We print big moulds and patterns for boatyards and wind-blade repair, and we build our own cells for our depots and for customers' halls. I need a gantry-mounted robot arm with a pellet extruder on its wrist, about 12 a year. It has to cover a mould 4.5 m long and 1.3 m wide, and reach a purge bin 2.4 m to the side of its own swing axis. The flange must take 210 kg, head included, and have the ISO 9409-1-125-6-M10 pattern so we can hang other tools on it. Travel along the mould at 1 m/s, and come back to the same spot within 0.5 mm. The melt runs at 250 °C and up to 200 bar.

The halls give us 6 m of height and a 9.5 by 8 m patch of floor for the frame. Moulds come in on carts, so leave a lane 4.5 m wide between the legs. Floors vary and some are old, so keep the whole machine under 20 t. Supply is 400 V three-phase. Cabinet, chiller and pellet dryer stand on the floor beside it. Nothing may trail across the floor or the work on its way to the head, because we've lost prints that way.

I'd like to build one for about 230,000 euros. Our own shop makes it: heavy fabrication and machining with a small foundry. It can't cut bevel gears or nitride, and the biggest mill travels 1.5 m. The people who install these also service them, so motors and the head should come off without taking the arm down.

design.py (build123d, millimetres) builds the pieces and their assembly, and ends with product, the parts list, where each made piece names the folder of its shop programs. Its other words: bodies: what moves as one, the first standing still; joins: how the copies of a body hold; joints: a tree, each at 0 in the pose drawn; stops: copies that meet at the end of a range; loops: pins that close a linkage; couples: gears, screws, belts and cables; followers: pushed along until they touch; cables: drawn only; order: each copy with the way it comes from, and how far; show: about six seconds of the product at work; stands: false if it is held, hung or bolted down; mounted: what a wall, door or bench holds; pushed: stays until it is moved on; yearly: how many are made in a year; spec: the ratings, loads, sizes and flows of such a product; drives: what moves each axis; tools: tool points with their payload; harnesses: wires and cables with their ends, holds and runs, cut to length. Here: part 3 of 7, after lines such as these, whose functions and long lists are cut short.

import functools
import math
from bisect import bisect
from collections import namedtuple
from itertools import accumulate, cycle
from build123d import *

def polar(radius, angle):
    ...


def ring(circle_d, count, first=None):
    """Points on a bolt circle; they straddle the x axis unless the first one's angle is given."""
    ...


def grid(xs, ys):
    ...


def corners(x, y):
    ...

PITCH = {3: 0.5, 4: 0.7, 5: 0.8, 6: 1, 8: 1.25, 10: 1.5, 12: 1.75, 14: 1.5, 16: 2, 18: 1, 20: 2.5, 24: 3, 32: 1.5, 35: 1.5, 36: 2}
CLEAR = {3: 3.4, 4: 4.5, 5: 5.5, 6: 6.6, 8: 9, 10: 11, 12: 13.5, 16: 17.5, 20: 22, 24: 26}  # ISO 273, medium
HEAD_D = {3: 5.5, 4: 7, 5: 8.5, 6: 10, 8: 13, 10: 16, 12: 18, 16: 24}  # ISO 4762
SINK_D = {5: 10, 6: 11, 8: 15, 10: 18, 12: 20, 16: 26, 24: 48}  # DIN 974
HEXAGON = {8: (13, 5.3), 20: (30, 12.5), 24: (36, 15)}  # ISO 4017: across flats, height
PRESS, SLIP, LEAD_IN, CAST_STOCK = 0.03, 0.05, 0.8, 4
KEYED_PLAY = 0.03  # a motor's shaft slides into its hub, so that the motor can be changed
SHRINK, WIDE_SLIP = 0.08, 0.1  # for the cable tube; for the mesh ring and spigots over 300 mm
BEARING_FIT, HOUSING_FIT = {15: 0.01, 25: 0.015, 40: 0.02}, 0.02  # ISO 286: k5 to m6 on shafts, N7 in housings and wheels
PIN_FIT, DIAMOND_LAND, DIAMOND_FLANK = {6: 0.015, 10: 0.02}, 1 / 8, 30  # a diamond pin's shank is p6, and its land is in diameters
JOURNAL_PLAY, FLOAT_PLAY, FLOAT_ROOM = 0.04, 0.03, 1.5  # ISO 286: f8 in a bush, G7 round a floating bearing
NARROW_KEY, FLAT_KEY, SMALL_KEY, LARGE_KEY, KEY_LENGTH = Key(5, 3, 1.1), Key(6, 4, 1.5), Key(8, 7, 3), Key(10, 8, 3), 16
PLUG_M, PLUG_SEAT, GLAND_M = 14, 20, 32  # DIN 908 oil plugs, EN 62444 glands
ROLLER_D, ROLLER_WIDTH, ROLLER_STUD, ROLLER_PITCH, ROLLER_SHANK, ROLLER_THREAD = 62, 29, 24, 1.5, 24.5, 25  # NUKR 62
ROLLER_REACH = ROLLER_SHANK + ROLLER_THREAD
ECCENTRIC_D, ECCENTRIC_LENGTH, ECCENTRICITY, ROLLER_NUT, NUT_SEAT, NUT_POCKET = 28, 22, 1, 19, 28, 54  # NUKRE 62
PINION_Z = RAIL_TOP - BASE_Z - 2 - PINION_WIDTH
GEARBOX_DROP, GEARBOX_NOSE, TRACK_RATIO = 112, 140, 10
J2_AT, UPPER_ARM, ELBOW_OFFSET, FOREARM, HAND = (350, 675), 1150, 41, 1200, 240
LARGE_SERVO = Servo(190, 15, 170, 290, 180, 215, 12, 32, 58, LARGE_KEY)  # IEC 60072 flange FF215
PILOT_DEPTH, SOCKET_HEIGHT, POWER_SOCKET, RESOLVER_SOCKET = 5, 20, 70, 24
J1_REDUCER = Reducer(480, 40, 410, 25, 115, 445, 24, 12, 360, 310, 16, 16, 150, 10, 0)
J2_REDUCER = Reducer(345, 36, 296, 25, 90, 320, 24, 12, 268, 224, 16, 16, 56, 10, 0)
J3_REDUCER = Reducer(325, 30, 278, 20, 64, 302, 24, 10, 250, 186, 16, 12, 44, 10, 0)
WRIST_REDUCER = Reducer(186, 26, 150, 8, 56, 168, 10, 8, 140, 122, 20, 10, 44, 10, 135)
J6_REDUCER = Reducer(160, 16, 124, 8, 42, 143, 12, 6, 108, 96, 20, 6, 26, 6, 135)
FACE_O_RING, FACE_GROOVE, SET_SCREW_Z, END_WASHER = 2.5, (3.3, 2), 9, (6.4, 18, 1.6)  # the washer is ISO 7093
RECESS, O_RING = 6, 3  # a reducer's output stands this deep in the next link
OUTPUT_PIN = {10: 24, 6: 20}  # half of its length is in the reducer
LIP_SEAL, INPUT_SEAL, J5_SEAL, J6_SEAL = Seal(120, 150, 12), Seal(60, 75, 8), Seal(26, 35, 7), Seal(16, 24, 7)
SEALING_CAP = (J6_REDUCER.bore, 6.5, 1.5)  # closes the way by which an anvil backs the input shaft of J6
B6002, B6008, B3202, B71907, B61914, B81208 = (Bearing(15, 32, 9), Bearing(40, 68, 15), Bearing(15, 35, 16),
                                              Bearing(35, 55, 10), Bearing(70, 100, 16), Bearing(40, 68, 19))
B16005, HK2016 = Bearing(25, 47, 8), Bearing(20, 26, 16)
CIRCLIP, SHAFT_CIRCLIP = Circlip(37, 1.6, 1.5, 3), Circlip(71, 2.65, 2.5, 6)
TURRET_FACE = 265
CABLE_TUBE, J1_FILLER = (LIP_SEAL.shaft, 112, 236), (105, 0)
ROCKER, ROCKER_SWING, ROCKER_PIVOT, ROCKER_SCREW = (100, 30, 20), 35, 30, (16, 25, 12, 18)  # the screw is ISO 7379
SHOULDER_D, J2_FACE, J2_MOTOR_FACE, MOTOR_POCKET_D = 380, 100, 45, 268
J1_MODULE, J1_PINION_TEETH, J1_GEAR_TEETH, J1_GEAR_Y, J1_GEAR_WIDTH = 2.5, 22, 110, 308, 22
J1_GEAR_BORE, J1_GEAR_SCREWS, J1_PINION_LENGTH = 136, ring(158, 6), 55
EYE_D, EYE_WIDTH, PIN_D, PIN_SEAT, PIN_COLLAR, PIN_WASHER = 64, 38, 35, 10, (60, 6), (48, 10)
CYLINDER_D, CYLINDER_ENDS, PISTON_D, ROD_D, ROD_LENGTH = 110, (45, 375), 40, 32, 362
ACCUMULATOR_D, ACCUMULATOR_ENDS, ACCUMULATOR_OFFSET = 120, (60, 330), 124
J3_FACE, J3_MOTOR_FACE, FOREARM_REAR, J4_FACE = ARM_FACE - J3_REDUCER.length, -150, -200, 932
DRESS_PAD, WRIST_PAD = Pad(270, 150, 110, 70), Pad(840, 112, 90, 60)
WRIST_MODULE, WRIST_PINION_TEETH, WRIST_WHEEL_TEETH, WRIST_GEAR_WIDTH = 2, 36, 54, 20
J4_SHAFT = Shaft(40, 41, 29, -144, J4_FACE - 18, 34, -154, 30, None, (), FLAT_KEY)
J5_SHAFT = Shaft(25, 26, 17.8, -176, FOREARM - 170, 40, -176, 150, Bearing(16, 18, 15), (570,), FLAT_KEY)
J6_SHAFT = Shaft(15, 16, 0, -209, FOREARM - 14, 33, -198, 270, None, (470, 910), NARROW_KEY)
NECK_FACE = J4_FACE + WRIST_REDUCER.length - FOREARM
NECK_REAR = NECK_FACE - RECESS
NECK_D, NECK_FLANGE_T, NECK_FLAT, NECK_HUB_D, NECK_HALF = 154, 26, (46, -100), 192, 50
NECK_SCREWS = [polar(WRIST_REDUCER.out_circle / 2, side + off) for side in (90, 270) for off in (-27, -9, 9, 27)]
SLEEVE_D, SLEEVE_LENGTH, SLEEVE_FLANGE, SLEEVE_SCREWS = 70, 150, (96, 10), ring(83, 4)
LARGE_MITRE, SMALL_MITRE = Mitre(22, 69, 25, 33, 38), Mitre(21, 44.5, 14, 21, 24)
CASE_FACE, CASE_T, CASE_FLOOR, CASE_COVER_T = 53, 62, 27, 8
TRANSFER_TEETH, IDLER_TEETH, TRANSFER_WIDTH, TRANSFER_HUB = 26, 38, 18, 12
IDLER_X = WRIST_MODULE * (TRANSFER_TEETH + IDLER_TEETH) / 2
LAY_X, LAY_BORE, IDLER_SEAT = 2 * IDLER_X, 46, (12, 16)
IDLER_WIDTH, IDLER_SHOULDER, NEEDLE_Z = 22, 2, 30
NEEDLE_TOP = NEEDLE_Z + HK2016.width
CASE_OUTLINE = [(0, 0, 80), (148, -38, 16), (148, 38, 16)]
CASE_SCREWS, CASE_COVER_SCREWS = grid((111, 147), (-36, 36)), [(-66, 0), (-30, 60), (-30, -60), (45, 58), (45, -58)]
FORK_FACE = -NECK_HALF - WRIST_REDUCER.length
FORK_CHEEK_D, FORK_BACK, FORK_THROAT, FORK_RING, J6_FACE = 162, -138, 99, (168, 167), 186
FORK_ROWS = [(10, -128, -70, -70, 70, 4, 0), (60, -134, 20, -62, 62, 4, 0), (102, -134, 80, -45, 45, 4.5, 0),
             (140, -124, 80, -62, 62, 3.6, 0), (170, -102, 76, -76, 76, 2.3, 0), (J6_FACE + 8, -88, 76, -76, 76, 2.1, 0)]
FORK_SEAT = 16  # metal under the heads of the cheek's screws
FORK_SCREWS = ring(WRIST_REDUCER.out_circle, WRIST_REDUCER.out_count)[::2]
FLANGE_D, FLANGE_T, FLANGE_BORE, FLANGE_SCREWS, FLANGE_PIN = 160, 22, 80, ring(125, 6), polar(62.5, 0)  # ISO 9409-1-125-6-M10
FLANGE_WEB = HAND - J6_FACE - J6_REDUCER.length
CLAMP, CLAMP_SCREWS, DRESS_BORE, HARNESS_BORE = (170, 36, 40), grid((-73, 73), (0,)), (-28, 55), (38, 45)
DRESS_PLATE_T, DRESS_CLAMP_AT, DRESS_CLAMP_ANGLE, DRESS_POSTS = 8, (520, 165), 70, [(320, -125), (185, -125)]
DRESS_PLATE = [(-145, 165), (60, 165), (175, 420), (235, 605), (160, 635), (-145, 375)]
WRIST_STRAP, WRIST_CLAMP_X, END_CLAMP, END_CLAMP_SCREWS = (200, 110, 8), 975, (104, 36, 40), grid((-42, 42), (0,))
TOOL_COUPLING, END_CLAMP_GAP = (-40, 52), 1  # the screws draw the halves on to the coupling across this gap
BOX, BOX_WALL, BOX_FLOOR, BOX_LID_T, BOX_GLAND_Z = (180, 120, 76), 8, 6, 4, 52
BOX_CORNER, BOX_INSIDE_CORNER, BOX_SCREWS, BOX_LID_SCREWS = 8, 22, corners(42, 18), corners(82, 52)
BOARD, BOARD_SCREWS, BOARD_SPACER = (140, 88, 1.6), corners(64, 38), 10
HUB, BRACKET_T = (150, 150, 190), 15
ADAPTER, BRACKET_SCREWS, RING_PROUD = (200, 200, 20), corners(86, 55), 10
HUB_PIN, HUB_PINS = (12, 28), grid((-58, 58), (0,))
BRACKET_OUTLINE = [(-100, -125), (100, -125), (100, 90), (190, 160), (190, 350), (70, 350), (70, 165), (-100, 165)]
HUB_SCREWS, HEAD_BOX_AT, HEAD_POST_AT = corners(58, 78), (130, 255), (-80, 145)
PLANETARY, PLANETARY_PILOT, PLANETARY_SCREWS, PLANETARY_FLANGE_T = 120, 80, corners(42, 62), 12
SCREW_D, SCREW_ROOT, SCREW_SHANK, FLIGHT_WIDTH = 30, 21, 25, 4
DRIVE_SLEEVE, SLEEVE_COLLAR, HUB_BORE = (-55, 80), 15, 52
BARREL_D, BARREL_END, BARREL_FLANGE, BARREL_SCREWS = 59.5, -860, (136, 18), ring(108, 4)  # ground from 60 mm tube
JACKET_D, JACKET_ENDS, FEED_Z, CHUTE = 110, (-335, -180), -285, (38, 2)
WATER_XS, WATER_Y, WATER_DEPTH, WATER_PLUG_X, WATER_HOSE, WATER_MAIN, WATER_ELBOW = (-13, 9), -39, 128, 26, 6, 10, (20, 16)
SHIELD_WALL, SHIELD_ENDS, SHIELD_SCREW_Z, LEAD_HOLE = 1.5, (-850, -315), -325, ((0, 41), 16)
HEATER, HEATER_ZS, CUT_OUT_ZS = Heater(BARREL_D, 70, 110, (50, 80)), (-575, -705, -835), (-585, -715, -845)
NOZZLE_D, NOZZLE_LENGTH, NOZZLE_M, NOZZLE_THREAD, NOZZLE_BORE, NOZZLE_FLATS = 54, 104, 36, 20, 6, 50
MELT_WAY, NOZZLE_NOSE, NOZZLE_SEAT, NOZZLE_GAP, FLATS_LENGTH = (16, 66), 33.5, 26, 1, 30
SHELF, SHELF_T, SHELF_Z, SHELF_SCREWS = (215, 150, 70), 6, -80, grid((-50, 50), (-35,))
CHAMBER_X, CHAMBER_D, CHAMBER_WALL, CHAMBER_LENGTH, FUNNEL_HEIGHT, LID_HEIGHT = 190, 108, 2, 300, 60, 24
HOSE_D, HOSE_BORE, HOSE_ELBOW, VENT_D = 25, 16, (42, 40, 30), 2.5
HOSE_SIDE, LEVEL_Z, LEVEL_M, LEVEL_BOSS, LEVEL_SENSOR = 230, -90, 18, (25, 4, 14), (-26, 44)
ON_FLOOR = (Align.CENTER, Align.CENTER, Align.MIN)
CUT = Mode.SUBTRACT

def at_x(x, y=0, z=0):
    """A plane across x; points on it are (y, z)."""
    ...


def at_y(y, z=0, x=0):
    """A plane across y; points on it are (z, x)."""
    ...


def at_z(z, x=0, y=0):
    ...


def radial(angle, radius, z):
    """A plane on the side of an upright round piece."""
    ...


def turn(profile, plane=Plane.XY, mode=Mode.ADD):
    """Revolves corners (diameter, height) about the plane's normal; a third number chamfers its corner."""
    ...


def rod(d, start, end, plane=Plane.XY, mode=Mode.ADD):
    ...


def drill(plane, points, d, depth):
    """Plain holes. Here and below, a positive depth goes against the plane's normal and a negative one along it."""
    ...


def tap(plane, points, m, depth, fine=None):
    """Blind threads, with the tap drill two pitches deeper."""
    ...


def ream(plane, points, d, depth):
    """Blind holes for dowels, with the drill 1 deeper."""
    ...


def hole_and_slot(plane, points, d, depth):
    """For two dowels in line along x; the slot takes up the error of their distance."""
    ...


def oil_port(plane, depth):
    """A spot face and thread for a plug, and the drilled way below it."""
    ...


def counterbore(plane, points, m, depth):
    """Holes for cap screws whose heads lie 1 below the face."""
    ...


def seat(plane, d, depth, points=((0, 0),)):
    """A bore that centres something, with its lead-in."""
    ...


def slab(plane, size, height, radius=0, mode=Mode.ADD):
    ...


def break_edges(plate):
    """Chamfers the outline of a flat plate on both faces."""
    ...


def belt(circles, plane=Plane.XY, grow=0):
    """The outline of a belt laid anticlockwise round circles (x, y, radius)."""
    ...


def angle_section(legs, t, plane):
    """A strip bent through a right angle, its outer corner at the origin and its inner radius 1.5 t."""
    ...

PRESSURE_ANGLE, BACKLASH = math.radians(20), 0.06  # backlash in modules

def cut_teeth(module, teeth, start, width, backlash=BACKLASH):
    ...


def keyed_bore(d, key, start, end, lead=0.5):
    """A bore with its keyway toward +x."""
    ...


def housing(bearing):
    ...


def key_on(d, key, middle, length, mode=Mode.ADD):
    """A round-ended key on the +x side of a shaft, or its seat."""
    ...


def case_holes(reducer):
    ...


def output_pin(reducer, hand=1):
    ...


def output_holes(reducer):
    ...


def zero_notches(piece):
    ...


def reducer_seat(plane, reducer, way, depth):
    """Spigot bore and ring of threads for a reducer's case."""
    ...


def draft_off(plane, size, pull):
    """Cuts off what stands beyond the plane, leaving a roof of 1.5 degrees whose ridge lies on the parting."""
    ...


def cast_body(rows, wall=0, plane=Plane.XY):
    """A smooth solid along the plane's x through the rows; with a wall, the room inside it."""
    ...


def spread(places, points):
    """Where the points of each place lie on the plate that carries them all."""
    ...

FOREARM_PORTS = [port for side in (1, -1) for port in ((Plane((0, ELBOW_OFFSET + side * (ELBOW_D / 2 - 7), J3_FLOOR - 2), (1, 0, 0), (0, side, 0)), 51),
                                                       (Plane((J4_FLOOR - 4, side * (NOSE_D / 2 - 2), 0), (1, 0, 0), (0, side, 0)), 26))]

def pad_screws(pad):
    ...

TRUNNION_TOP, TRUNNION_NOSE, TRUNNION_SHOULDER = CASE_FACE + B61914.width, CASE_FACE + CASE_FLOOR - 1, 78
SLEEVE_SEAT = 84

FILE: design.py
@functools.cache
def neck_outside():
    low = -NECK_HALF - 3
    with BuildPart() as neck:
        with BuildSketch():
            with BuildLine():
                flange = Polyline((-70, 44), (-70, 0), (NECK_REAR - 8, 0), (NECK_REAR - 8, NECK_D / 2), (NECK_FACE + 20, NECK_D / 2))
                Spline(flange @ 1, (-140, 59), flange @ 0, tangents=[(1, -0.25), (1, -0.12)])
            make_face()
        revolve(axis=Axis.X)
        draft_off(Plane((NECK_REAR - 5, 0, 0), z_dir=(-1, 0, 0)), 180, (0, 0, 1))
        turn([(0, low), (NECK_HUB_D - 4, low), (NECK_HUB_D, 0), (NECK_HUB_D - 4, NECK_HALF - 2, 12), (88, NECK_HALF - 2),
              (84, TRUNNION_NOSE + 3), (0, TRUNNION_NOSE + 3)])
    return neck.part


@functools.cache
def neck_room():
    step = NECK_FACE + SLEEVE_SEAT
    with BuildPart() as room:
        turn([(0, NECK_REAR - 50), (SLEEVE_D - 8, NECK_REAR - 50), (SLEEVE_D - 8, step - 4), (SLEEVE_D + 4, step + 2), (SLEEVE_D + 4, -26), (0, -26)], at_x(0))
        turn([(0, -NECK_HALF - 40), (132, -NECK_HALF - 40), (138, 0), (136, 30, 6), (0, 30)])
    return room.part


def mitre_shaft_seats(apex, mouth):
    """A needle bearing lies close behind the teeth. The ball bearing lies on a shoulder, under a circlip that takes their thrust"""
    seat(apex.offset(mouth), housing(B3202), mouth - CASE_FACE)
    drill(apex.offset(TRUNNION_TOP + CIRCLIP.t), [(0, 0)], CIRCLIP.groove, CIRCLIP.width)
    rod(B3202.outside - 5, NEEDLE_TOP, CASE_FACE, apex, CUT)
    seat(apex.offset(NEEDLE_TOP), housing(HK2016), NEEDLE_TOP)

def make_wrist_neck():
    seat_x = NECK_FACE + NECK_FLANGE_T
    with BuildPart() as neck:
        add(neck_outside())
        add(neck_room(), mode=CUT)
        # Rear: the output of J4, and the bearing sleeve
        rod(NECK_D + 10, NECK_REAR - 10, NECK_REAR, at_x(0), CUT)
        seat(at_x(NECK_REAR), WRIST_REDUCER.out, -RECESS)
        rod(SLEEVE_FLANGE[0] + 1, NECK_FACE, NECK_FACE + SLEEVE_FLANGE[1], at_x(0), CUT)
        seat(at_x(NECK_FACE + SLEEVE_FLANGE[1]), SLEEVE_D, SLEEVE_FLANGE[1] - SLEEVE_SEAT - 2)
        tap(at_x(NECK_FACE + SLEEVE_FLANGE[1]), SLEEVE_SCREWS, 5, -10)
        drill(at_x(seat_x), NECK_SCREWS, CLEAR[WRIST_REDUCER.out_screw], NECK_FLANGE_T)
        ream(at_x(NECK_FACE), [output_pin(WRIST_REDUCER)], WRIST_REDUCER.pin, -14)
        for side in (-1, 1):
            slab(at_z(side * NECK_FLAT[0], (seat_x + NECK_FLAT[1]) / 2), (NECK_FLAT[1] - seat_x, NECK_D), side * 40, mode=CUT)
        # One side takes the J5 reducer; the other is a trunnion with the bearings of the cross shaft in it
        rod(NECK_HUB_D + 4, -NECK_HALF - 10, -NECK_HALF, mode=CUT)
        reducer_seat(at_z(-NECK_HALF), WRIST_REDUCER, -1, 15)
        turn([(0, TRUNNION_NOSE), (INPUT_SEAL.shaft, TRUNNION_NOSE, LEAD_IN), (INPUT_SEAL.shaft, TRUNNION_TOP),
              (B61914.bore + PRESS, TRUNNION_TOP, LEAD_IN), (B61914.bore + PRESS, CASE_FACE), (TRUNNION_SHOULDER, CASE_FACE),
              (TRUNNION_SHOULDER, NECK_HALF), (100, NECK_HALF), (100, TRUNNION_NOSE + 10), (0, TRUNNION_NOSE + 10)], mode=CUT)
        mitre_shaft_seats(at_z(0), TRUNNION_NOSE)
        zero_notches("Wrist neck")
    return neck.part


def make_bearing_sleeve():
    (flange, flange_t), bore = SLEEVE_FLANGE, housing(B71907)
    with BuildPart() as sleeve:
        turn([(bore, 0.5, 0.5), (flange, 0.5, 0.5), (flange, flange_t), (SLEEVE_D - SLIP, flange_t), (SLEEVE_D - SLIP, SLEEVE_LENGTH, 1),
              (bore, SLEEVE_LENGTH, 0.5), (bore, SLEEVE_LENGTH - B71907.width), (SLEEVE_BORE, SLEEVE_LENGTH - B71907.width),
              (SLEEVE_BORE, SLEEVE_REAR_SEAT), (bore, SLEEVE_REAR_SEAT)])
        counterbore(at_z(0), SLEEVE_SCREWS, 5, -flange_t)
    return sleeve.part


SLEEVE_BORE, SLEEVE_REAR_SEAT = 50, 26  # the seat has room for a bearing and the lock nut
SIDEWAYS = Plane((0, 0, 0), (1, 0, 0), (0, -1, 0))


@functools.cache
def fork_outside():
    inner, (ring_d, ring_x) = FORK_FACE + RECESS + 5, FORK_RING
    with BuildPart() as fork:
        add(cast_body(FORK_ROWS, plane=SIDEWAYS))
        with BuildSketch(Plane((0, 0, 0), (-1, 0, 0), (0, 1, 0))) as cheek:
            Polygon((0, FORK_BACK), (FORK_CHEEK_D / 2, FORK_BACK + 7), (FORK_CHEEK_D / 2, inner + 5), (0, inner + 5), align=None)
            fillet(cheek.vertices().sort_by_distance((FORK_CHEEK_D / 2, FORK_BACK))[0], 10)
        revolve(axis=Axis.Z)
        # The gap for neck and gear case opens away from the parting
        for y, draft in ((-100, 2.5), (0, 0), (100, 2.5)):
            with BuildSketch(SIDEWAYS.offset(y)) as gap:
                Polygon((-100, inner - draft), (FORK_THROAT + draft, inner - draft), (FORK_THROAT + draft, CASE_FACE + 4 - draft),
                        (ring_x + 8, CASE_FACE + 4 - draft), (ring_x + 8, 120), (-100, 120), align=None)
                fillet(gap.vertices().sort_by_distance((FORK_THROAT, inner))[0], 8)
        loft(ruled=True, mode=CUT)
        turn([(0, ring_x - 5), (ring_d, ring_x + 2, 2), (ring_d, J6_FACE + 9), (0, J6_FACE + 9)], at_x(0))
        draft_off(at_x(J6_FACE + 5), 220, (0, 1, 0))
    return fork.part


@functools.cache
def fork_room():
    """The ways for lay shaft and pinion, and a grease sump below them"""
    d = LAY_BORE - 2 * CAST_STOCK
    with BuildPart() as room:
        turn([(0, -40), (d, -40), (d, CASE_FACE + 56), (0, CASE_FACE + 58)], at_z(0, LAY_X))
        turn([(0, -90), (56, -90, 8), (56, -34), (0, -34)], at_z(0, LAY_X + 8))
        turn([(0, LAY_X - 6), (d + 4, LAY_X - 6, 4), (d + 4, J6_FACE + 50), (0, J6_FACE + 52)], at_x(0))
    return room.part


def make_wrist_fork():
    holes, screw = [(x, -y) for x, y in FORK_SCREWS], WRIST_REDUCER.out_screw
    with BuildPart() as fork:
        add(fork_outside())
        add(fork_room(), mode=CUT)
        # Cheek on the output of J5
        drill(at_z(FORK_FACE + RECESS), [(0, 0)], FORK_CHEEK_D + 2, -10)
        seat(at_z(FORK_FACE + RECESS), WRIST_REDUCER.out, RECESS)
        drill(at_z(FORK_FACE), holes, CLEAR[screw], FORK_SEAT)
        drill(at_z(FORK_FACE - FORK_SEAT), holes, SINK_D[screw], 20)
        ream(at_z(FORK_FACE), [output_pin(WRIST_REDUCER, -1)], WRIST_REDUCER.pin, 14)
        drill(at_z(FORK_FACE), [(0, 0)], PLUG_M, 26)
        drill(at_z(FORK_FACE - 26), [(0, 0)], SINK_D[12], 10)
        # Pad for the gear case, and the chamber of the last mitre pair
        slab(at_z(CASE_FACE, FORK_RING[1] - 50), (100, 200), 40, mode=CUT)
        seat(at_z(CASE_FACE, LAY_X), LAY_BORE, CASE_FACE + 28)
        tap(at_z(CASE_FACE), CASE_SCREWS, 8, 13)
        # Nose for the J6 reducer
        rod(220, J6_FACE, J6_FACE + 15, at_x(0), CUT)
        reducer_seat(at_x(J6_FACE), J6_REDUCER, 1, 11)
        rod(LAY_BORE + 4, LAY_X + 5, J6_FACE, at_x(0), CUT)
        zero_notches("Wrist fork")
    return fork.part


GEAR_POCKETS = [(x, WRIST_MODULE * (teeth + 2) + 6) for x, teeth in ((0, IDLER_TEETH), (IDLER_X, IDLER_TEETH), (LAY_X, TRANSFER_TEETH))]
CASE_SPIGOT, CASE_SEAL_Z = CASE_FACE - NEEDLE_Z, B61914.width + 1


def make_gear_case():
    """The fork's second cheek: it rides on the neck's trunnion and holds the transfer gears of J6."""
    with BuildPart() as case:
        extrude(belt(CASE_OUTLINE), CASE_T, dir=(0, 0, 1))
        turn([(0, -CASE_SPIGOT), (LAY_BORE - SLIP, -CASE_SPIGOT, LEAD_IN), (LAY_BORE - SLIP, 0), (0, 0)], at_z(0, LAY_X))
        for x, d in GEAR_POCKETS:
            drill(at_z(CASE_T), [(x, 0)], d, CASE_T - CASE_FLOOR)
        seat(at_z(0), housing(B61914), -B61914.width)
        rod(B61914.outside - 8, 0, CASE_SEAL_Z, mode=CUT)
        seat(at_z(CASE_SEAL_Z), INPUT_SEAL.outside, -INPUT_SEAL.width)
        rod(B61914.bore - 6, 0, CASE_FLOOR, mode=CUT)
        mitre_shaft_seats(at_z(-CASE_FACE, LAY_X), CASE_FACE + CASE_FLOOR)
        drill(at_z(CASE_FLOOR), [(IDLER_X, 0)], IDLER_SEAT[0], CASE_FLOOR)
        drill(at_z(CASE_T), CASE_SCREWS, CLEAR[8], CASE_T)
        tap(at_z(CASE_T), CASE_COVER_SCREWS, 6, 14)
    return case.part


def make_gear_cover():
    with BuildPart() as cover:
        extrude(belt(CASE_OUTLINE), CASE_COVER_T, dir=(0, 0, 1))
        drill(at_z(CASE_COVER_T), CASE_SCREWS, CLEAR[8], CASE_COVER_T)
        drill(at_z(CASE_COVER_T), CASE_COVER_SCREWS, CLEAR[6], CASE_COVER_T)
        drill(at_z(CASE_COVER_T), [(0, 0)], PLUG_M, CASE_COVER_T)
    return cover.part


def make_transfer_gear():
    with BuildPart() as gear:
        cut_teeth(WRIST_MODULE, TRANSFER_TEETH, 0, TRANSFER_WIDTH)
        keyed_bore(B3202.bore, NARROW_KEY, 0, TRANSFER_WIDTH)
    return gear.part


def make_gear_spacer():
    with BuildPart() as spacer:
        turn([(B3202.bore + 0.25, 0), (20, 0, 0.3), (20, TRANSFER_HUB, 0.3), (B3202.bore + 0.25, TRANSFER_HUB)])
    return spacer.part


def make_idler():
    """Its bearing lies between a shoulder and a circlip."""
    groove = IDLER_SHOULDER + B3202.width
    with BuildPart() as gear:
        cut_teeth(WRIST_MODULE, IDLER_TEETH, 0, IDLER_WIDTH)
        seat(at_z(IDLER_WIDTH), housing(B3202), IDLER_WIDTH - IDLER_SHOULDER)
        rod(B3202.outside - 5, 0, IDLER_SHOULDER, mode=CUT)
        rod(CIRCLIP.groove, groove, groove + CIRCLIP.width, mode=CUT)
    return gear.part


IDLER_LIFT, GEAR_JOURNAL = B3202.width + TRANSFER_HUB + IDLER_SHOULDER - CASE_FLOOR, B3202.bore + BEARING_FIT[B3202.bore]


def make_idler_pin():
    (d, depth), top = IDLER_SEAT, IDLER_LIFT + B3202.width - 0.4
    with BuildPart() as pin:
        turn([(0, -depth), (d + PRESS, -depth, LEAD_IN), (d + PRESS, 0), (20, 0), (20, IDLER_LIFT), (GEAR_JOURNAL, IDLER_LIFT),
              (GEAR_JOURNAL, top, LEAD_IN), (0, top)])
        tap(at_z(top), [(0, 0)], 6, 13)
    return pin.part


def make_tool_flange():
    with BuildPart() as flange:
        turn([(FLANGE_BORE, 0, 1), (FLANGE_D, 0, 1), (FLANGE_D, -FLANGE_T, 3), (J6_REDUCER.out, -FLANGE_T, LEAD_IN),
              (J6_REDUCER.out, -FLANGE_WEB), (FLANGE_BORE, -FLANGE_WEB)])
        counterbore(at_z(0), output_holes(J6_REDUCER), 6, FLANGE_WEB)
        drill(at_z(0), FLANGE_SCREWS + [FLANGE_PIN], 10, FLANGE_T)
        drill(at_z(0), [output_pin(J6_REDUCER)], J6_REDUCER.pin, FLANGE_WEB)
        zero_notches("Tool flange")
    return flange.part


# ================================================================ Clamps and boxes
def clamp_half(size, bores, screws, gap=0):
    """Half of a block clamp, with its split face on top."""
    with BuildPart() as half:
        Box(*size, align=ON_FLOOR)
        for x, d in bores:
            drill(at_y(size[1] / 2), [(size[2] + gap / 2, x)], d, size[1])
        drill(at_z(size[2]), screws, CLEAR[8], size[2])
    return half.part


def make_twin_clamp():
    return clamp_half(CLAMP, (DRESS_BORE, HARNESS_BORE), CLAMP_SCREWS)


def make_end_clamp():
    return clamp_half(END_CLAMP, [(0, DRESS_BORE[1])], END_CLAMP_SCREWS, END_CLAMP_GAP)


def make_dress_plate():
    """Lies on the forearm's rear pad, with its x across the forearm."""
    t = DRESS_PLATE_T
    top = at_z(t, 0, -DRESS_PAD.x)
    with BuildPart() as plate:
        with BuildSketch(top) as outline:
            Polygon(*DRESS_PLATE, align=None)
            fillet(outline.vertices(), 25)
        extrude(amount=-t)
        break_edges(plate)
        drill(top, pad_screws(DRESS_PAD), CLEAR[8], t)
        drill(top, spread([Pos(*DRESS_CLAMP_AT[::-1]) * Rot(0, 0, DRESS_CLAMP_ANGLE)], CLAMP_SCREWS) + [post[::-1] for post in DRESS_POSTS], 8, t)
    return plate.part


def make_wrist_strap():
    """Reaches forward over the J4 reducer, to hold the end of the conduit."""
    length, width, t = WRIST_STRAP
    top = at_z(t, 0, -WRIST_PAD.x)
    with BuildPart() as strap:
        slab(at_z(0, 0, (length - WRIST_PAD.length) / 2), (width, length), t, 12)
        drill(top, pad_screws(WRIST_PAD), CLEAR[8], t)
        drill(top, spread([Pos(0, WRIST_CLAMP_X)], END_CLAMP_SCREWS), 8, t)
        drill(top, [(0, FOREARM_PORTS[1][0].origin.X)], PLUG_SEAT + 4, t)
    return strap.part


def make_junction_box():
    """Holds the resolver board on the turret, and the heaters' terminals on the head."""
    length, width, height = BOX
    with BuildPart() as box:
        slab(Plane.XY, BOX, height, BOX_CORNER)
        slab(at_z(BOX_FLOOR), (length - 2 * BOX_WALL, width - 2 * BOX_WALL), height, BOX_INSIDE_CORNER, CUT)
        drill(at_z(BOX_FLOOR), BOX_SCREWS, CLEAR[6], BOX_FLOOR)
        drill(at_z(BOX_FLOOR), BOARD_SCREWS, 3, BOX_FLOOR)
        tap(at_z(height), BOX_LID_SCREWS, 4, 10)
        drill(at_x(length / 2), [(0, BOX_GLAND_Z)], GLAND_M, length)
    return box.part


def make_box_lid():
    with BuildPart() as lid:
        slab(Plane.XY, BOX, BOX_LID_T, BOX_CORNER)
        drill(at_z(BOX_LID_T), BOX_LID_SCREWS, CLEAR[4], BOX_LID_T)
    return lid.part


def make_resolver_board():
    with BuildPart() as board:
        slab(Plane.XY, BOARD, BOARD[2])
        drill(at_z(BOARD[2]), BOARD_SCREWS, 3.2, BOARD[2])
    return board.part


# ================================================================ Extruder head
HUB_END = HUB[2] / 2
LOWER_BEARING_Z = -B81208.width - SLEEVE_COLLAR - B6008.width
CHUTE_AXIS = Plane((0, 0, FEED_Z), (0, 1, 0), (CHAMBER_X, 0, SHELF_Z - FEED_Z))
CHUTE_TILT = math.degrees(math.atan2(CHAMBER_X, SHELF_Z - FEED_Z))
CHUTE_ENDS = [x / math.sin(math.radians(CHUTE_TILT)) for x in (BARREL_D / 2 + 1, CHAMBER_X)]
FEED_PORT = 28
PORT_AXIS = Plane(CHUTE_AXIS.location * Pos(0, (FEED_PORT - CHUTE[0]) / 2 + CHUTE[1]))  # the floors of chute and port are in line
SHIELD_SCREWS = [radial(angle, JACKET_D / 2, SHIELD_SCREW_Z) for angle in (30, 150, 270)]
JACKET_SCREWS = [radial(180, JACKET_D / 2, z) for z in (-300, -260)]


def make_adapter_plate():
    """Stays on the tool flange. The head comes off it as a unit, and goes back on the same ring and pin"""
    t = ADAPTER[2]
    top = at_z(t)
    with BuildPart() as plate:
        slab(Plane.XY, ADAPTER, t, 12)
        on_flange = top.rotated((0, 0, -90))
        counterbore(on_flange, FLANGE_SCREWS, 10, t)
        drill(on_flange, [FLANGE_PIN], 10, t)
        seat(top, FLANGE_BORE, t)
        drill(top, BRACKET_SCREWS, 12, t)
        drill(top, HUB_SCREWS, SINK_D[12], t)
    return plate.part


def make_head_bracket():
    """Its face at z = 0 lies on the adapter plate; the hub is dowelled to the other."""
    top = at_z(BRACKET_T)
    with BuildPart() as bracket:
        with BuildSketch() as outline:
            Polygon(*BRACKET_OUTLINE, align=None)
            fillet(outline.vertices(), 12)
        extrude(amount=BRACKET_T)
        break_edges(bracket)
        drill(top.rotated((0, 0, -90)), [FLANGE_PIN], 10, BRACKET_T)
        seat(Plane.XY, FLANGE_BORE, -BRACKET_T)
        drill(top, BRACKET_SCREWS, CLEAR[12], BRACKET_T)
        drill(top, HUB_SCREWS, CLEAR[10], BRACKET_T)
        hole_and_slot(top, HUB_PINS, HUB_PIN[0], BRACKET_T)
        drill(top, spread([Pos(*HEAD_BOX_AT) * Rot(0, 0, 90)], BOX_SCREWS), 6, BRACKET_T)
        drill(top, [HEAD_POST_AT], 8, BRACKET_T)
    return bracket.part


def make_centring_ring():
    loose, tight, (low, high) = FLANGE_BORE - SLIP, FLANGE_BORE + 2 * PRESS, (-FLANGE_WEB / 2, ADAPTER[2] + RING_PROUD)
    with BuildPart() as ring_:
        turn([(66, low), (loose, low, 1), (loose, 0), (tight, 0.5), (tight, ADAPTER[2] - 0.5), (loose, ADAPTER[2]), (loose, high, 2), (66, high)])
    return ring_.part


def make_head_hub():
    with BuildPart() as hub:
        Box(*HUB)
        seat(at_z(HUB_END), PLANETARY_PILOT, PILOT_DEPTH)
        rod(HUB_BORE, 0, HUB_END, mode=CUT)
        seat(at_z(-HUB_END), housing(B81208), -HUB_END)
        tap(at_z(HUB_END), PLANETARY_SCREWS, 8, 15)
        tap(at_z(-HUB_END), BARREL_SCREWS, 12, -25)
        tap(at_x(-HUB[0] / 2), HUB_SCREWS, 10, -18)
        ream(at_x(-HUB[0] / 2), HUB_PINS, HUB_PIN[0], -HUB_PIN[1] / 2)
        tap(at_x(HUB[0] / 2), SHELF_SCREWS, 8, 17)
        drill(HUB_PORT, [(0, 0)], PLUG_M, HUB[1] / 2)
    return hub.part


def make_drive_sleeve():
    """Couples gearbox and screw; its collar passes the screw's thrust to the roller bearing."""
    (low, high), d, collar = DRIVE_SLEEVE, B6008.bore + BEARING_FIT[B6008.bore], -B81208.width
    with BuildPart() as sleeve:
        turn([(0, low), (d, low, 1), (d, collar - SLEEVE_COLLAR), (47, collar - SLEEVE_COLLAR), (47, collar - SLEEVE_COLLAR + 2),
              (64, collar - SLEEVE_COLLAR + 2), (64, collar), (d, collar), (d, high, 1), (0, high)])
        keyed_bore(SCREW_SHANK, SMALL_KEY, low, high)
        drill(SLEEVE_SET_SCREW, [(0, 0)], 6, 22)
    return sleeve.part


SLEEVE_SET_SCREW = radial(180, 32, -B81208.width - 6.5)
HUB_PORT = radial(270, HUB[1] / 2, SLEEVE_SET_SCREW.origin.Z)  # for grease, and for the key of that screw


BARREL_TOP, CUT_OUTS = 20 - HUB_END, [radial(180, BARREL_D / 2, z) for z in CUT_OUT_ZS]
BARREL_SPIGOT = (B6008.outside - SLIP, LOWER_BEARING_Z + HUB_END)


def make_barrel_flange(stock=0):
    """Its spigot centres the barrel and holds the lower bearing in the hub. Spigot and face keep stock until the barrel is welded in."""
    (d, t), (spigot, height), socket, floor = BARREL_FLANGE, BARREL_SPIGOT, BARREL_D + SLIP, BARREL_TOP + HUB_END
    with BuildPart() as flange:
        turn([(socket, -t, 2), (d, -t, 1), (d, stock, 1 + stock), (spigot + 2 * stock, stock), (spigot + 2 * stock, height, LEAD_IN + stock), (60, height),
              (60, height - 12), (SCREW_D + 2, height - 12), (SCREW_D + 2, floor), (socket, floor)])
        drill(at_z(stock), BARREL_SCREWS, CLEAR[12], t + stock)
    return flange.part


def make_barrel():
    """The shop can't nitride, so barrel and flange are welded, hardened through as one, and then ground true to the bore"""
    with BuildPart() as barrel:
        turn([(SCREW_D, BARREL_END), (BARREL_D, BARREL_END), (BARREL_D, BARREL_TOP), (SCREW_D, BARREL_TOP)])
        rod(NOZZLE_M, BARREL_END, BARREL_END + NOZZLE_THREAD + 2, mode=CUT)
        rod(NOZZLE_M - PITCH[NOZZLE_M], BARREL_END, BARREL_END + NOZZLE_SEAT, mode=CUT)
        rod(FEED_PORT, 0, 80, PORT_AXIS, CUT)
        for plane in CUT_OUTS:
            tap(plane.offset(1), [(0, 0)], 4, 8)
    return barrel.part


SENSOR_PORT = radial(180, NOZZLE_FLATS / 2, -20)


def make_nozzle():
    """Its nose seals on the seat in the barrel, flush with the bore; its shoulder stays clear."""
    relief, (d, depth), top = NOZZLE_M - 3, MELT_WAY, NOZZLE_SEAT + NOZZLE_GAP
    with BuildPart() as nozzle:
        turn([(NOZZLE_BORE, -NOZZLE_LENGTH), (14, -NOZZLE_LENGTH), (NOZZLE_D, -NOZZLE_LENGTH + 40), (NOZZLE_D, 0, 1), (relief, 0), (relief, 4),
              (NOZZLE_M, 4), (NOZZLE_M, NOZZLE_THREAD), (NOZZLE_NOSE, NOZZLE_THREAD + 1.25), (NOZZLE_NOSE, top), (SCREW_D, top), (d, top - 19),
              (d, -depth), (NOZZLE_BORE, -depth - 3)])
        for side in (-1, 1):
            slab(at_z(0, side * (NOZZLE_FLATS / 2 + 5)), (10, NOZZLE_D), -FLATS_LENGTH, mode=CUT)
        drill(SENSOR_PORT, [(0, 0)], 10, NOZZLE_FLATS / 2)
    return nozzle.part


FIN_GROOVES = [JACKET_ENDS[1] - 10 * k for k in range(1, 3)]
WATER_WAYS = grid(WATER_XS, (WATER_Y,))
WATER_PLUG, CROSS_WAY = at_x(WATER_PLUG_X, WATER_Y, JACKET_ENDS[1] - WATER_DEPTH + 8), (9, WATER_PLUG_X - WATER_XS[0])


def make_feed_jacket():
    """Takes the chute and carries the heat shield. Water runs down one drilled way and up the other, and keeps the throat under 40 C."""
    (low, high), spigot, (d, depth) = JACKET_ENDS, JACKET_D - 2 * SHIELD_WALL - 0.4, CROSS_WAY
    with BuildPart() as jacket:
        turn([(BARREL_D + SLIP, low, 1), (spigot, low, 1), (spigot, SHIELD_ENDS[1]), (JACKET_D, SHIELD_ENDS[1]), (JACKET_D, high, 1),
              (BARREL_D + SLIP, high, 1)])
        for z in FIN_GROOVES:
            turn([(JACKET_D - 10, z), (JACKET_D, z), (JACKET_D, z + 5), (JACKET_D - 10, z + 5)], mode=CUT)
        rod(CHUTE[0] + 0.5, 0, 120, CHUTE_AXIS, CUT)
        for at in WATER_WAYS:
            oil_port(at_z(high, *at), WATER_DEPTH)
        rod(PLUG_SEAT, 0, JACKET_D / 2 - WATER_PLUG_X, WATER_PLUG, CUT)
        tap(WATER_PLUG, [(0, 0)], PLUG_M, 11)
        turn([(0, 0), (d, 0), (d, -depth), (0, -depth - 0.3 * d)], WATER_PLUG, CUT)
        drill(at_z(high), [LEAD_HOLE[0]], LEAD_HOLE[1], high - low)
        for plane in SHIELD_SCREWS:
            tap(plane, [(0, 0)], 4, 12)
        for plane in JACKET_SCREWS:
            drill(plane, [(0, 0)], 8, 30)
    return jacket.part


def make_heat_shield():
    with BuildPart() as shield:
        with BuildSketch(at_z(SHIELD_ENDS[0])):
            Circle(JACKET_D / 2)
            Circle(JACKET_D / 2 - SHIELD_WALL, mode=CUT)
        extrude(amount=SHIELD_ENDS[1] - SHIELD_ENDS[0])
        for plane in SHIELD_SCREWS:
            drill(plane, [(0, 0)], CLEAR[4], 5)
    return shield.part


SHELF_HOLE = (CHAMBER_X - HUB[0] / 2, 0)


def make_chamber_shelf():
    out, width, height = SHELF
    with BuildPart() as shelf:
        extrude(angle_section((out, height), SHELF_T, Plane.XZ), width / 2, both=True)
        drill(at_z(SHELF_T), [SHELF_HOLE], CHUTE[0] - 6, SHELF_T)
        drill(at_x(SHELF_T, 0, -SHELF_Z), SHELF_SCREWS, CLEAR[8], SHELF_T)
    return shelf.part


def make_chute():
    """Its upper end lies under the shelf; the lower one goes through the jacket's wall, and is cut along the barrel."""
    (d, wall), length = CHUTE, CHUTE_ENDS[1] - CHUTE_ENDS[0]
    with BuildPart() as chute:
        with BuildSketch(at_z(-d)):
            Circle(d / 2)
            Circle(d / 2 - wall, mode=CUT)
        extrude(amount=length + 2 * d)
        split(bisect_by=Plane((0, 0, length), z_dir=(0, *polar(1, 90 - CHUTE_TILT))), keep=Keep.BOTTOM)
        split(bisect_by=Plane((0, 0, 0), z_dir=(0, *polar(1, 180 - CHUTE_TILT))), keep=Keep.TOP)
    return chute.part


def make_funnel():
    with BuildPart() as funnel:
        turn([(CHUTE[0] - 6, 0), (CHUTE[0] + 6, 0), (CHUTE[0] + 6, 8), (CHAMBER_D, FUNNEL_HEIGHT - 8), (CHAMBER_D, FUNNEL_HEIGHT),
              (CHAMBER_D - 2 * CHAMBER_WALL, FUNNEL_HEIGHT), (CHUTE[0] - 6, 10)])
    return funnel.part


LID_SCREWS = [radial(angle, CHAMBER_D / 2, -8) for angle in (60, 180, 300)]
LEVEL_PORT = radial(HOSE_SIDE, CHAMBER_D / 2, LEVEL_Z)


def make_pellet_chamber():
    with BuildPart() as chamber:
        with BuildSketch():
            Circle(CHAMBER_D / 2)
            Circle(CHAMBER_D / 2 - CHAMBER_WALL, mode=CUT)
        extrude(amount=-CHAMBER_LENGTH)
        for plane in LID_SCREWS:
            drill(plane, [(0, 0)], CLEAR[4], 5)
        drill(LEVEL_PORT, [(0, 0)], LEVEL_BOSS[0], 5)
    return chamber.part


def make_sensor_boss():
    d, spigot, height = LEVEL_BOSS
    with BuildPart() as boss:
        turn([(LEVEL_M, -spigot), (d - 0.1, -spigot), (d - 0.1, 0), (d + 3, 0), (d + 3, height, 0.5), (LEVEL_M, height)])
    return boss.part


def make_chamber_lid():
    """The conveying air leaves through vents that are finer than a pellet."""
    spigot = CHAMBER_D - 2 * CHAMBER_WALL - 0.4
    with BuildPart() as lid:
        turn([(spigot - 16, -16), (spigot, -16, 1), (spigot, 0), (CHAMBER_D + 6, 0), (CHAMBER_D + 6, LID_HEIGHT, 6), (GLAND_M, LID_HEIGHT),
              (GLAND_M, LID_HEIGHT - 10), (spigot - 16, LID_HEIGHT - 10)])
        drill(at_z(LID_HEIGHT), ring(72, 24), VENT_D, 10)
        for plane in LID_SCREWS:
            drill(plane, [(0, 0)], 4, 12)
    return lid.part


# ================================================================ Bought parts
def hexagon(flats, start, height, mode=Mode.ADD):
    with BuildSketch(at_z(start)) as outline:
        RegularPolygon(flats / 2, 6, major_radius=False)
    extrude(outline.sketch, height, mode=mode)


HEX_KEY = {3: 2.5, 4: 3, 5: 4, 6: 5, 8: 6, 10: 8, 12: 10, 16: 14}


@functools.cache
def make_cap_screw(m, length):
    with BuildPart() as screw:
        turn([(0, -length), (m, -length), (m, 0), (HEAD_D[m], 0), (HEAD_D[m], m), (0, m)])
        hexagon(HEX_KEY[m], m, -0.55 * m, CUT)
    return screw.part


def make_countersunk_screw(m, length):
    with BuildPart() as screw:
        turn([(0, -length), (m, -length), (m, -0.62 * m), (2.24 * m, 0), (0, 0)])
        hexagon(HEX_KEY[m] - 1, 0, -0.4 * m, CUT)
    return screw.part


def make_set_screw(m, length):
    with BuildPart() as screw:
        rod(m, -length, 0)
        hexagon(m / 2, 0, -m / 2, CUT)
    return screw.part


def make_bolt(m, length):
    with BuildPart() as bolt:
        rod(m, -length, 0)
        hexagon(HEXAGON[m][0], 0, HEXAGON[m][1])
    return bolt.part


def make_nut(m, height):
    with BuildPart() as nut:
        hexagon(HEXAGON[m][0], 0, height)
        rod(m, 0, height, mode=CUT)
    return nut.part


def make_stud(m, length):
    with BuildPart() as stud:
        rod(m, -length, 0)
    return stud.part


def make_dowel(d, length):
    with BuildPart() as dowel:
        turn([(0, 0), (d, 0, d / 10), (d, length, d / 10), (0, length)])
    return dowel.part


def make_diamond_pin(d, length, head):
    """Its shank is pressed in. Its head bears on two narrow lands, and is relieved along x, toward the round fit that centres the piece."""
    tight, loose, shank, slope = d + PIN_FIT[d], d - SLIP, length - head, math.tan(math.radians(DIAMOND_FLANK))
    half = (loose * slope + d * DIAMOND_LAND) / 2
    with BuildPart() as pin:
        turn([(0, 0), (tight, 0, d / 10), (tight, shank), (loose, shank), (loose, length, d / 10), (0, length)])
        with BuildSketch(at_z(shank)) as relief:
            Circle(d)
            Polygon((half, 0), (0, half / slope), (-half, 0), (0, -half / slope), align=None, mode=CUT)
        extrude(relief.sketch, head, mode=CUT)
    return pin.part


def make_ring(bore, outside, width):
    with BuildPart() as ring_:
        turn([(bore, 0), (outside, 0), (outside, width), (bore, width)])
    return ring_.part


def make_bush(size):
    """A wrapped bush (ISO 3547) or a drawn cup with its needles (ISO 3245), with the bore that it has once it is pressed in."""
    return make_ring(size.bore + 0.02, size.outside + PRESS, size.width)


def make_shaft_nut():
    bore = B71907.bore
    with BuildPart() as nut:
        turn([(bore, 0), (bore + 6, 0), (bore + 14, 2), (bore + 14, 8), (bore, 8)])
        with PolarLocations(bore / 2 + 7, 4):
            Box(4, 5, 16, mode=CUT)
    return nut.part


def make_key(size):
    with BuildPart() as key:
        key_on(0, size, 0, KEY_LENGTH)
    return key.part


def raceway(bearing, play):
    d, w = bearing.bore + 0.32 * (bearing.outside - bearing.bore) + play, bearing.width
    return [(d, 0), (d, 0.25 * w), (d + 0.5 * w, 0.5 * w), (d, 0.75 * w), (d, w)]


def make_inner_ring(bearing):
    with BuildPart() as ring_:
        turn([(bearing.bore, 0, 0.4), *raceway(bearing, 0), (bearing.bore, bearing.width, 0.4)])
    return ring_.part


def make_outer_ring(bearing):
    d = bearing.outside
    with BuildPart() as ring_:
        turn([(d, 0, 0.4), *raceway(bearing, 0.1), (d, bearing.width, 0.4)])
    return ring_.part


def make_thrust_washer():
    """The shaft washer of the thrust bearing, with its cage of rollers."""
    bore, outside, width = B81208
    with BuildPart() as washer:
        turn([(bore, 0, 0.6), (outside - 1, 0), (outside - 1, 5), (outside - 5, 5), (outside - 5, width - 5), (bore + 5, width - 5),
              (bore + 5, 5), (bore, 5)])
    return washer.part


def make_lip_seal(size):
    """Its lip points to the oil, toward +z."""
    (shaft, outside, width), span = size, size.outside - size.shaft
    with BuildPart() as seal:
        turn([(shaft + 0.3 * span, 0), (outside + PRESS, 0), (outside + PRESS, width), (outside - 0.2 * span, width), (outside - 0.2 * span, width / 4),
              (shaft + 0.6 * span, width / 4), (shaft + 0.45 * span, width - 2), (shaft, width - 2), (shaft, width - 4)])
    return seal.part


def make_sealing_cap():
    """Its open side lies toward the oil, at z = 0."""
    bore, width, wall = SEALING_CAP
    with BuildPart() as cap:
        turn([(bore - 2 * wall, 0), (bore + PRESS, 0, LEAD_IN), (bore + PRESS, width), (0, width), (0, width - wall), (bore - 2 * wall, width - wall)])
    return cap.part


def make_circlip(size):
    with BuildPart() as clip:
        add(make_ring(size.groove - 2 * size.beam, size.groove, size.t))
        slab(at_z(0, size.groove / 2), (4 * size.beam, 3 * size.beam), size.t, mode=CUT)
    return clip.part


def make_rocker_screw():
    d, shoulder, m, thread = ROCKER_SCREW
    with BuildPart() as screw:
        turn([(0, -shoulder - thread), (m, -shoulder - thread), (m, -shoulder), (d - SLIP, -shoulder), (d - SLIP, 0), (24, 0), (24, 11, 1), (0, 11)])
        hexagon(8, 11, -6, CUT)
    return screw.part


def groove_d(reducer):
    return reducer.body - 1.6 * O_RING


def face_groove_d(reducer):
    return reducer.out_circle - reducer.out_screw - 12

def make_face_seal(bore):
    """Squeezed by a fifth: between a motor's pilot and the floor of its bore, or between a reducer's output and its link."""
    with BuildPart() as seal:
        Torus((bore + FACE_O_RING) / 2, FACE_O_RING / 2)
    return seal.part


def make_o_ring(reducer):
    with BuildPart() as seal:
        Torus((groove_d(reducer) + O_RING) / 2, O_RING / 2)
    return seal.part


def rotor_profile(servo, play):
    """Shaft, magnet stack, brake disc and resolver rotor, from the flange to the rear."""
    d, length = servo.shaft + 6, servo.length
    steps = [(d, 3), (d, -0.12 * length), (0.5 * servo.body, -0.12 * length), (0.5 * servo.body, -0.62 * length), (d, -0.62 * length),
             (d, -0.7 * length), (0.55 * servo.body, -0.7 * length), (0.55 * servo.body, -0.73 * length), (16, -0.73 * length),
             (16, -0.86 * length), (36, -0.86 * length), (36, -0.94 * length)]
    return [(size + play, z) for size, z in steps] + [(0, -0.94 * length)]


def make_servo(servo):
    """The fixed part of a motor: flange at z = 0, body behind it, two sockets toward +x."""
    cap = servo.length - 2 * RESOLVER_SOCKET
    with BuildPart() as motor:
        with BuildSketch() as flange:
            Rectangle(servo.flange, servo.flange)
            chamfer(flange.vertices(), servo.flange_t)
        extrude(amount=-servo.flange_t)
        with BuildSketch(at_z(-servo.flange_t)):
            Rectangle(servo.body, servo.body)
            with Locations(*corners(servo.body / 2, servo.body / 2)):
                Circle(28, mode=CUT)
        extrude(amount=servo.flange_t - servo.length)
        for seam in (0.14 * servo.length, cap):
            with BuildSketch(at_z(-seam)):
                Rectangle(servo.flange, servo.flange)
                Rectangle(servo.body - 4, servo.body - 4, mode=CUT)
            extrude(amount=2, mode=CUT)
        rod(servo.pilot - SLIP, 0, 3)
        drill(at_z(0), ring(servo.circle, 4), CLEAR[servo.screw], servo.flange_t)
        for from_rear, d in ((POWER_SOCKET, 26), (RESOLVER_SOCKET, 20)):
            rod(d, servo.body / 2, servo.body / 2 + SOCKET_HEIGHT, at_x(0, 0, from_rear - servo.length))
        turn([(0, 3), *rotor_profile(servo, 0.2)], mode=CUT)
    return motor.part


def make_rotor(servo):
    d = servo.shaft - KEYED_PLAY
    with BuildPart() as rotor:
        turn([(0, servo.shaft_length), (d, servo.shaft_length, 1), (d, PILOT_DEPTH), (servo.shaft + 6, PILOT_DEPTH), *rotor_profile(servo, 0)[1:]])
        key_on(servo.shaft, servo.key, servo.shaft_length / 2 - 2, servo.shaft_length - 22)
    return rotor.part


def spigot_for(bore):
    return bore - (WIDE_SLIP if bore > 300 else SLIP)


def make_reducer_case(reducer):
    """The pin ring with its flange; z = 0 is the face that is bolted on, and the output lies toward +z."""
    spigot, bore, end = spigot_for(reducer.body), spigot_for(reducer.out) + 0.25, reducer.length - 12
    low, high = 0.1 * reducer.length, 0.35 * reducer.length
    with BuildPart() as case:
        turn([(bore, -reducer.spigot), (spigot, -reducer.spigot, 0.5), (spigot, -6), (groove_d(reducer), -6), (groove_d(reducer), -2), (spigot, -2),
              (spigot, 0), (reducer.flange, 0, 1), (reducer.flange, reducer.flange_t, 1), (reducer.body, reducer.flange_t), (reducer.body, end, 1.5),
              (bore, end), (bore, high), (bore - 10, high), (bore - 10, low), (bore, low)])
        drill(at_z(reducer.flange_t), case_holes(reducer), CLEAR[reducer.case_screw], reducer.flange_t)
    return case.part


def make_reducer_output(reducer, grooved=True):
    """The carrier with its cranks and discs, held in the case by the main bearings."""
    d, length, rear = spigot_for(reducer.out), reducer.length, 2 - reducer.spigot
    low, high = 0.1 * length - 0.05, 0.35 * length + 0.05
    with BuildPart() as output:
        turn([(reducer.bore, rear), (d, rear), (d, low), (d - 10, low), (d - 10, high), (d, high), (d, length, 0.5), (reducer.bore, length),
              (reducer.bore, high), (reducer.bore + 16, high), (reducer.bore + 16, low), (reducer.bore, low)])
        drill(at_z(length), output_holes(reducer), reducer.out_screw, 2 * reducer.out_screw)
        drill(at_z(length), [output_pin(reducer)], reducer.pin, OUTPUT_PIN[reducer.pin] / 2)
        if grooved:
            inner, (width, depth) = face_groove_d(reducer), FACE_GROOVE
            turn([(inner, length), (inner, length - depth), (inner + 2 * width, length - depth), (inner + 2 * width, length)], mode=CUT)
        if reducer is J1_REDUCER:
            drill(at_z(length), [J1_FILLER], PLUG_M, length - rear)
    return output.part


def input_gear(reducer, bore=0):
    """That part of an input shaft's outline which lies inside the reducer."""
    d, length = reducer.bore - 0.2, reducer.length
    return [(d, 0.1 * length), (d + 15, 0.1 * length), (d + 15, 0.35 * length), (d, 0.35 * length), (d, 0.5 * length), (bore, 0.5 * length)]


def motor_socket(servo, face):
    """The keyed bore in an input shaft, for a motor whose flange lies at that height."""
    keyed_bore(servo.shaft, servo.key, face + PILOT_DEPTH, face + servo.shaft_length + 2)


J1_INPUT_FACE = TURRET_FACE - J1_GEAR_Y


def make_j1_input():
    bore, face = CABLE_TUBE[0] + 6, J1_INPUT_FACE
    with BuildPart() as shaft:
        turn([(bore, face - 12), (J1_GEAR_BORE - SLIP, face - 12, 1), (J1_GEAR_BORE - SLIP, face), (180, face), (180, face + 18),
              (J1_REDUCER.bore - 0.2, face + 18), *input_gear(J1_REDUCER, bore)])
        drill(at_z(face), J1_GEAR_SCREWS, 8, -15)
    return shaft.part


def make_j2_input():
    face = J2_MOTOR_FACE - J2_FACE
    with BuildPart() as shaft:
        turn([(0, face + PILOT_DEPTH), (J2_REDUCER.bore - 0.2, face + PILOT_DEPTH, 1), *input_gear(J2_REDUCER)])
        motor_socket(LARGE_SERVO, face)
    return shaft.part


def make_j3_input():
    """Its waist passes the wrist's shafts on the way across the forearm."""
    face = J3_MOTOR_FACE - J3_FACE
    with BuildPart() as shaft:
        turn([(0, face + PILOT_DEPTH), (52, face + PILOT_DEPTH, 1), (52, face + 72), (30, face + 90), (30, -44), (INPUT_SEAL.shaft, -34),
              (INPUT_SEAL.shaft, -20), (J3_REDUCER.bore - 0.2, -20), *input_gear(J3_REDUCER)])
        motor_socket(LARGE_SERVO, face)
    return shaft.part


def make_j4_input():
    """The outer shaft slides in its socket, which has room beyond the shaft's end."""
    end = J4_SHAFT.front - J4_FACE
    with BuildPart() as shaft:
        turn([(J4_SHAFT.bore, end - 32), (INPUT_SEAL.shaft, end - 32, 2), (INPUT_SEAL.shaft, -8), (WRIST_REDUCER.bore - 0.2, -8),
              *input_gear(WRIST_REDUCER, J4_SHAFT.bore)])
        seat(at_z(WRIST_REDUCER.length / 2), J5_SEAL.outside, J5_SEAL.width)
        keyed_bore(J4_SHAFT.d + SLIP, FLAT_KEY, end - 32, end + FLOAT_ROOM)
    return shaft.part


def stub_input(reducer, tip, shoulder):
    """An input shaft that ends in a keyed stub for a mitre gear."""
    d = J6_SHAFT.d
    with BuildPart() as shaft:
        turn([(0, tip), (d + 0.02, tip, 0.5), (d + 0.02, shoulder), (reducer.bore - 0.2, shoulder), *input_gear(reducer)])
        key_on(d, NARROW_KEY, (tip + shoulder) / 2, 14)
    return shaft.part


J5_MITRE_HUB, J6_MITRE_HUB = 42, 38


def make_j5_input():
    return stub_input(WRIST_REDUCER, LARGE_MITRE.toe - NECK_HALF, J5_MITRE_HUB - NECK_HALF)


def make_j6_input():
    return stub_input(J6_REDUCER, LAY_X + SMALL_MITRE.toe - J6_FACE, LAY_X + J6_MITRE_HUB - J6_FACE)


def mitre_outline(mitre, z):
    """The section at that height through the teeth of a mitre gear whose apex is the origin, with a tooth on the x axis."""
    pitch = math.pi / 4
    base, module = math.asin(math.sin(pitch) * math.cos(PRESSURE_ANGLE)), math.sqrt(2) / mitre.teeth
    root, tip = pitch - math.atan(1.25 * module), pitch + math.atan(module)

    def involute(cone):
        roll = math.acos(min(math.cos(cone) / math.cos(base), 1))
        return roll / math.sin(base) - math.atan(math.tan(roll) / math.sin(base))

    def flank(cone, middle, side):
        half = math.degrees((math.pi / 2 - BACKLASH) / mitre.teeth + involute(pitch) - involute(cone))
        return *polar(z * math.tan(cone), middle + side * half), z

    edges = []
    for middle in (360 * k / mitre.teeth for k in range(mitre.teeth)):
        for side in (-1, 1):
            edges.append(Edge.make_three_point_arc(*[flank(cone, middle, side) for cone in (base, pitch, tip)]))
            edges.append(Edge.make_line(*[flank(cone, middle, side) for cone in (root, base)]))
        edges.append(Edge.make_line(*[flank(tip, middle, side) for side in (-1, 1)]))
        edges.append(Edge.make_line(flank(root, middle, 1), flank(root, middle + 360 / mitre.teeth, -1)))
    return Wire(edges)


def cut_mitre_teeth(mitre):
    """The toothed head, between its toe face and its back cone."""
    _, tip, toe, heel, back = mitre
    blank = turn([(0, toe), (tip, toe), (tip, 2 * heel - tip / 2), (4 * heel - 2 * back, back), (0, back)], mode=Mode.PRIVATE)
    add(blank & Solid.make_loft([Vertex(0, 0, 0), mitre_outline(mitre, back + 1)], ruled=True))


def make_mitre_gear(mitre, hub_d, hub_end):
    with BuildPart() as gear:
        cut_mitre_teeth(mitre)
        turn([(0, mitre.back), (hub_d, mitre.back), (hub_d, hub_end - 1), (20, hub_end - 1), (20, hub_end), (0, hub_end)])
        keyed_bore(J6_SHAFT.d, NARROW_KEY, mitre.toe, hub_end)
    return gear.part


TRANSFER_Z = TRUNNION_TOP + TRANSFER_HUB
MITRE_SHAFT_END = TRANSFER_Z + TRANSFER_WIDTH - 0.4


def make_mitre_shaft():
    """Its hardened shank is ground to h5, as the raceway of the needles."""
    d, shank, end = GEAR_JOURNAL, HK2016.bore, MITRE_SHAFT_END
    with BuildPart() as gear:
        cut_mitre_teeth(SMALL_MITRE)
        turn([(0, SMALL_MITRE.back), (shank, SMALL_MITRE.back), (shank, CASE_FACE, 0.3), (d, CASE_FACE), (d, end, 0.3), (0, end)])
        key_on(B3202.bore, NARROW_KEY, TRANSFER_Z + TRANSFER_WIDTH / 2, KEY_LENGTH, CUT)
        drill(at_z(end), [(0, 0)], 6, 13)
    return gear.part


SLEEVE_NOSE, LOCK_NUT_AT = -NECK_FACE - SLEEVE_LENGTH, -NECK_FACE - SLEEVE_REAR_SEAT + B71907.width
J6_SEAL_AT = J6_MITRE_HUB + B6002.width + 2 + J6_SEAL.width


def make_hollow_mitre():
    """The pinion of J5: its shank runs in the sleeve, and the shaft of J6 runs in it."""
    d, end, seat_end = B71907.bore, -NECK_FACE - 2, J6_MITRE_HUB + B6002.width
    with BuildPart() as gear:
        cut_mitre_teeth(LARGE_MITRE)
        turn([(0, LARGE_MITRE.back), (41, LARGE_MITRE.back), (41, SLEEVE_NOSE), (d + 0.015, SLEEVE_NOSE), (d + 0.015, LOCK_NUT_AT),
              (d, LOCK_NUT_AT), (d, end, 0.5), (0, end)])
        rod(28, 0, seat_end + 2, mode=CUT)
        rod(housing(B6002), 0, seat_end, mode=CUT)
        rod(J6_SEAL.outside, 0, J6_SEAL_AT, mode=CUT)
        rod(18, 0, end, mode=CUT)
        keyed_bore(J5_SHAFT.d, FLAT_KEY, FOREARM - J5_SHAFT.front, end)
    return gear.part


def make_balancer_cylinder():
    """Oil cylinder with its gas accumulator; x runs from the rear eye toward the rod."""
    (start, end), (low, high) = CYLINDER_ENDS, ACCUMULATOR_ENDS
    with BuildPart() as cylinder:
        turn([(0, start), (CYLINDER_D, start, 12), (CYLINDER_D, end - 30), (CYLINDER_D - 30, end), (0, end)], at_x(0))
        with BuildSketch(at_z(0, (low + high) / 2, ACCUMULATOR_OFFSET)):
            RectangleRounded(high - low, ACCUMULATOR_D, 40)
            split(bisect_by=Plane.XZ)
        revolve(axis=Axis((0, ACCUMULATOR_OFFSET, 0), (1, 0, 0)))
        rod(44, 40, ACCUMULATOR_OFFSET, at_y(0, 0, low + 70))
        Cylinder(EYE_D / 2, EYE_WIDTH)
        Box(start + 2, EYE_D - 14, EYE_WIDTH, align=(Align.MIN, Align.CENTER, Align.CENTER))
        Hole(PIN_D / 2)
        turn([(0, start + 15), (PISTON_D, start + 15), (PISTON_D, end - 25), (ROD_D, end - 25), (ROD_D, end), (0, end)], at_x(0), CUT)
    return cylinder.part


def make_balancer_rod():
    with BuildPart() as piston:
        turn([(0, -ROD_LENGTH), (PISTON_D - 0.1, -ROD_LENGTH), (PISTON_D - 0.1, 30 - ROD_LENGTH), (ROD_D - 0.1, 30 - ROD_LENGTH),
              (ROD_D - 0.1, -20), (0, -20)], at_x(0))
        Cylinder(EYE_D / 2 - 4, EYE_WIDTH)
        Hole(PIN_D / 2)
    return piston.part


def make_roller_stud(eccentric=False):
    """It takes a key and a grease gun at either end."""
    top = ROLLER_WIDTH + 2
    with BuildPart() as stud:
        turn([(4, -ROLLER_REACH), (ROLLER_STUD, -ROLLER_REACH, 1), (ROLLER_STUD, 0), (38, 0), (38, 4), (30, 4), (30, top - 4),
              (38, top - 4), (38, top), (4, top)])
        if eccentric:
            rod(ECCENTRIC_D - KEYED_PLAY, -ECCENTRIC_LENGTH, 0, at_z(0, ECCENTRICITY))
            rod(4, -ROLLER_REACH, top, mode=CUT)
        hexagon(14, top, -8, CUT)
        hexagon(14, -ROLLER_REACH, 8, CUT)
    return stud.part


def make_roller():
    top = ROLLER_WIDTH + 1
    with BuildPart() as roller:
        turn([(38.4, 1), (ROLLER_D, 1, 1), (ROLLER_D, top, 1), (38.4, top), (38.4, top - 3.1), (30.1, top - 3.1), (30.1, 4.1), (38.4, 4.1)])
    return roller.part


GEARBOX_INPUT = Plane((0, -GEARBOX_NOSE, -GEARBOX_DROP), (0, 0, -1), (0, 1, 0))


def gearbox_wheel(play):
    return [(0, 32.2 - GEARBOX_DROP), (120 + play, 32.2 - GEARBOX_DROP), (120 + play, -50), (55 + play, -50), (55 + play, PINION_Z)]
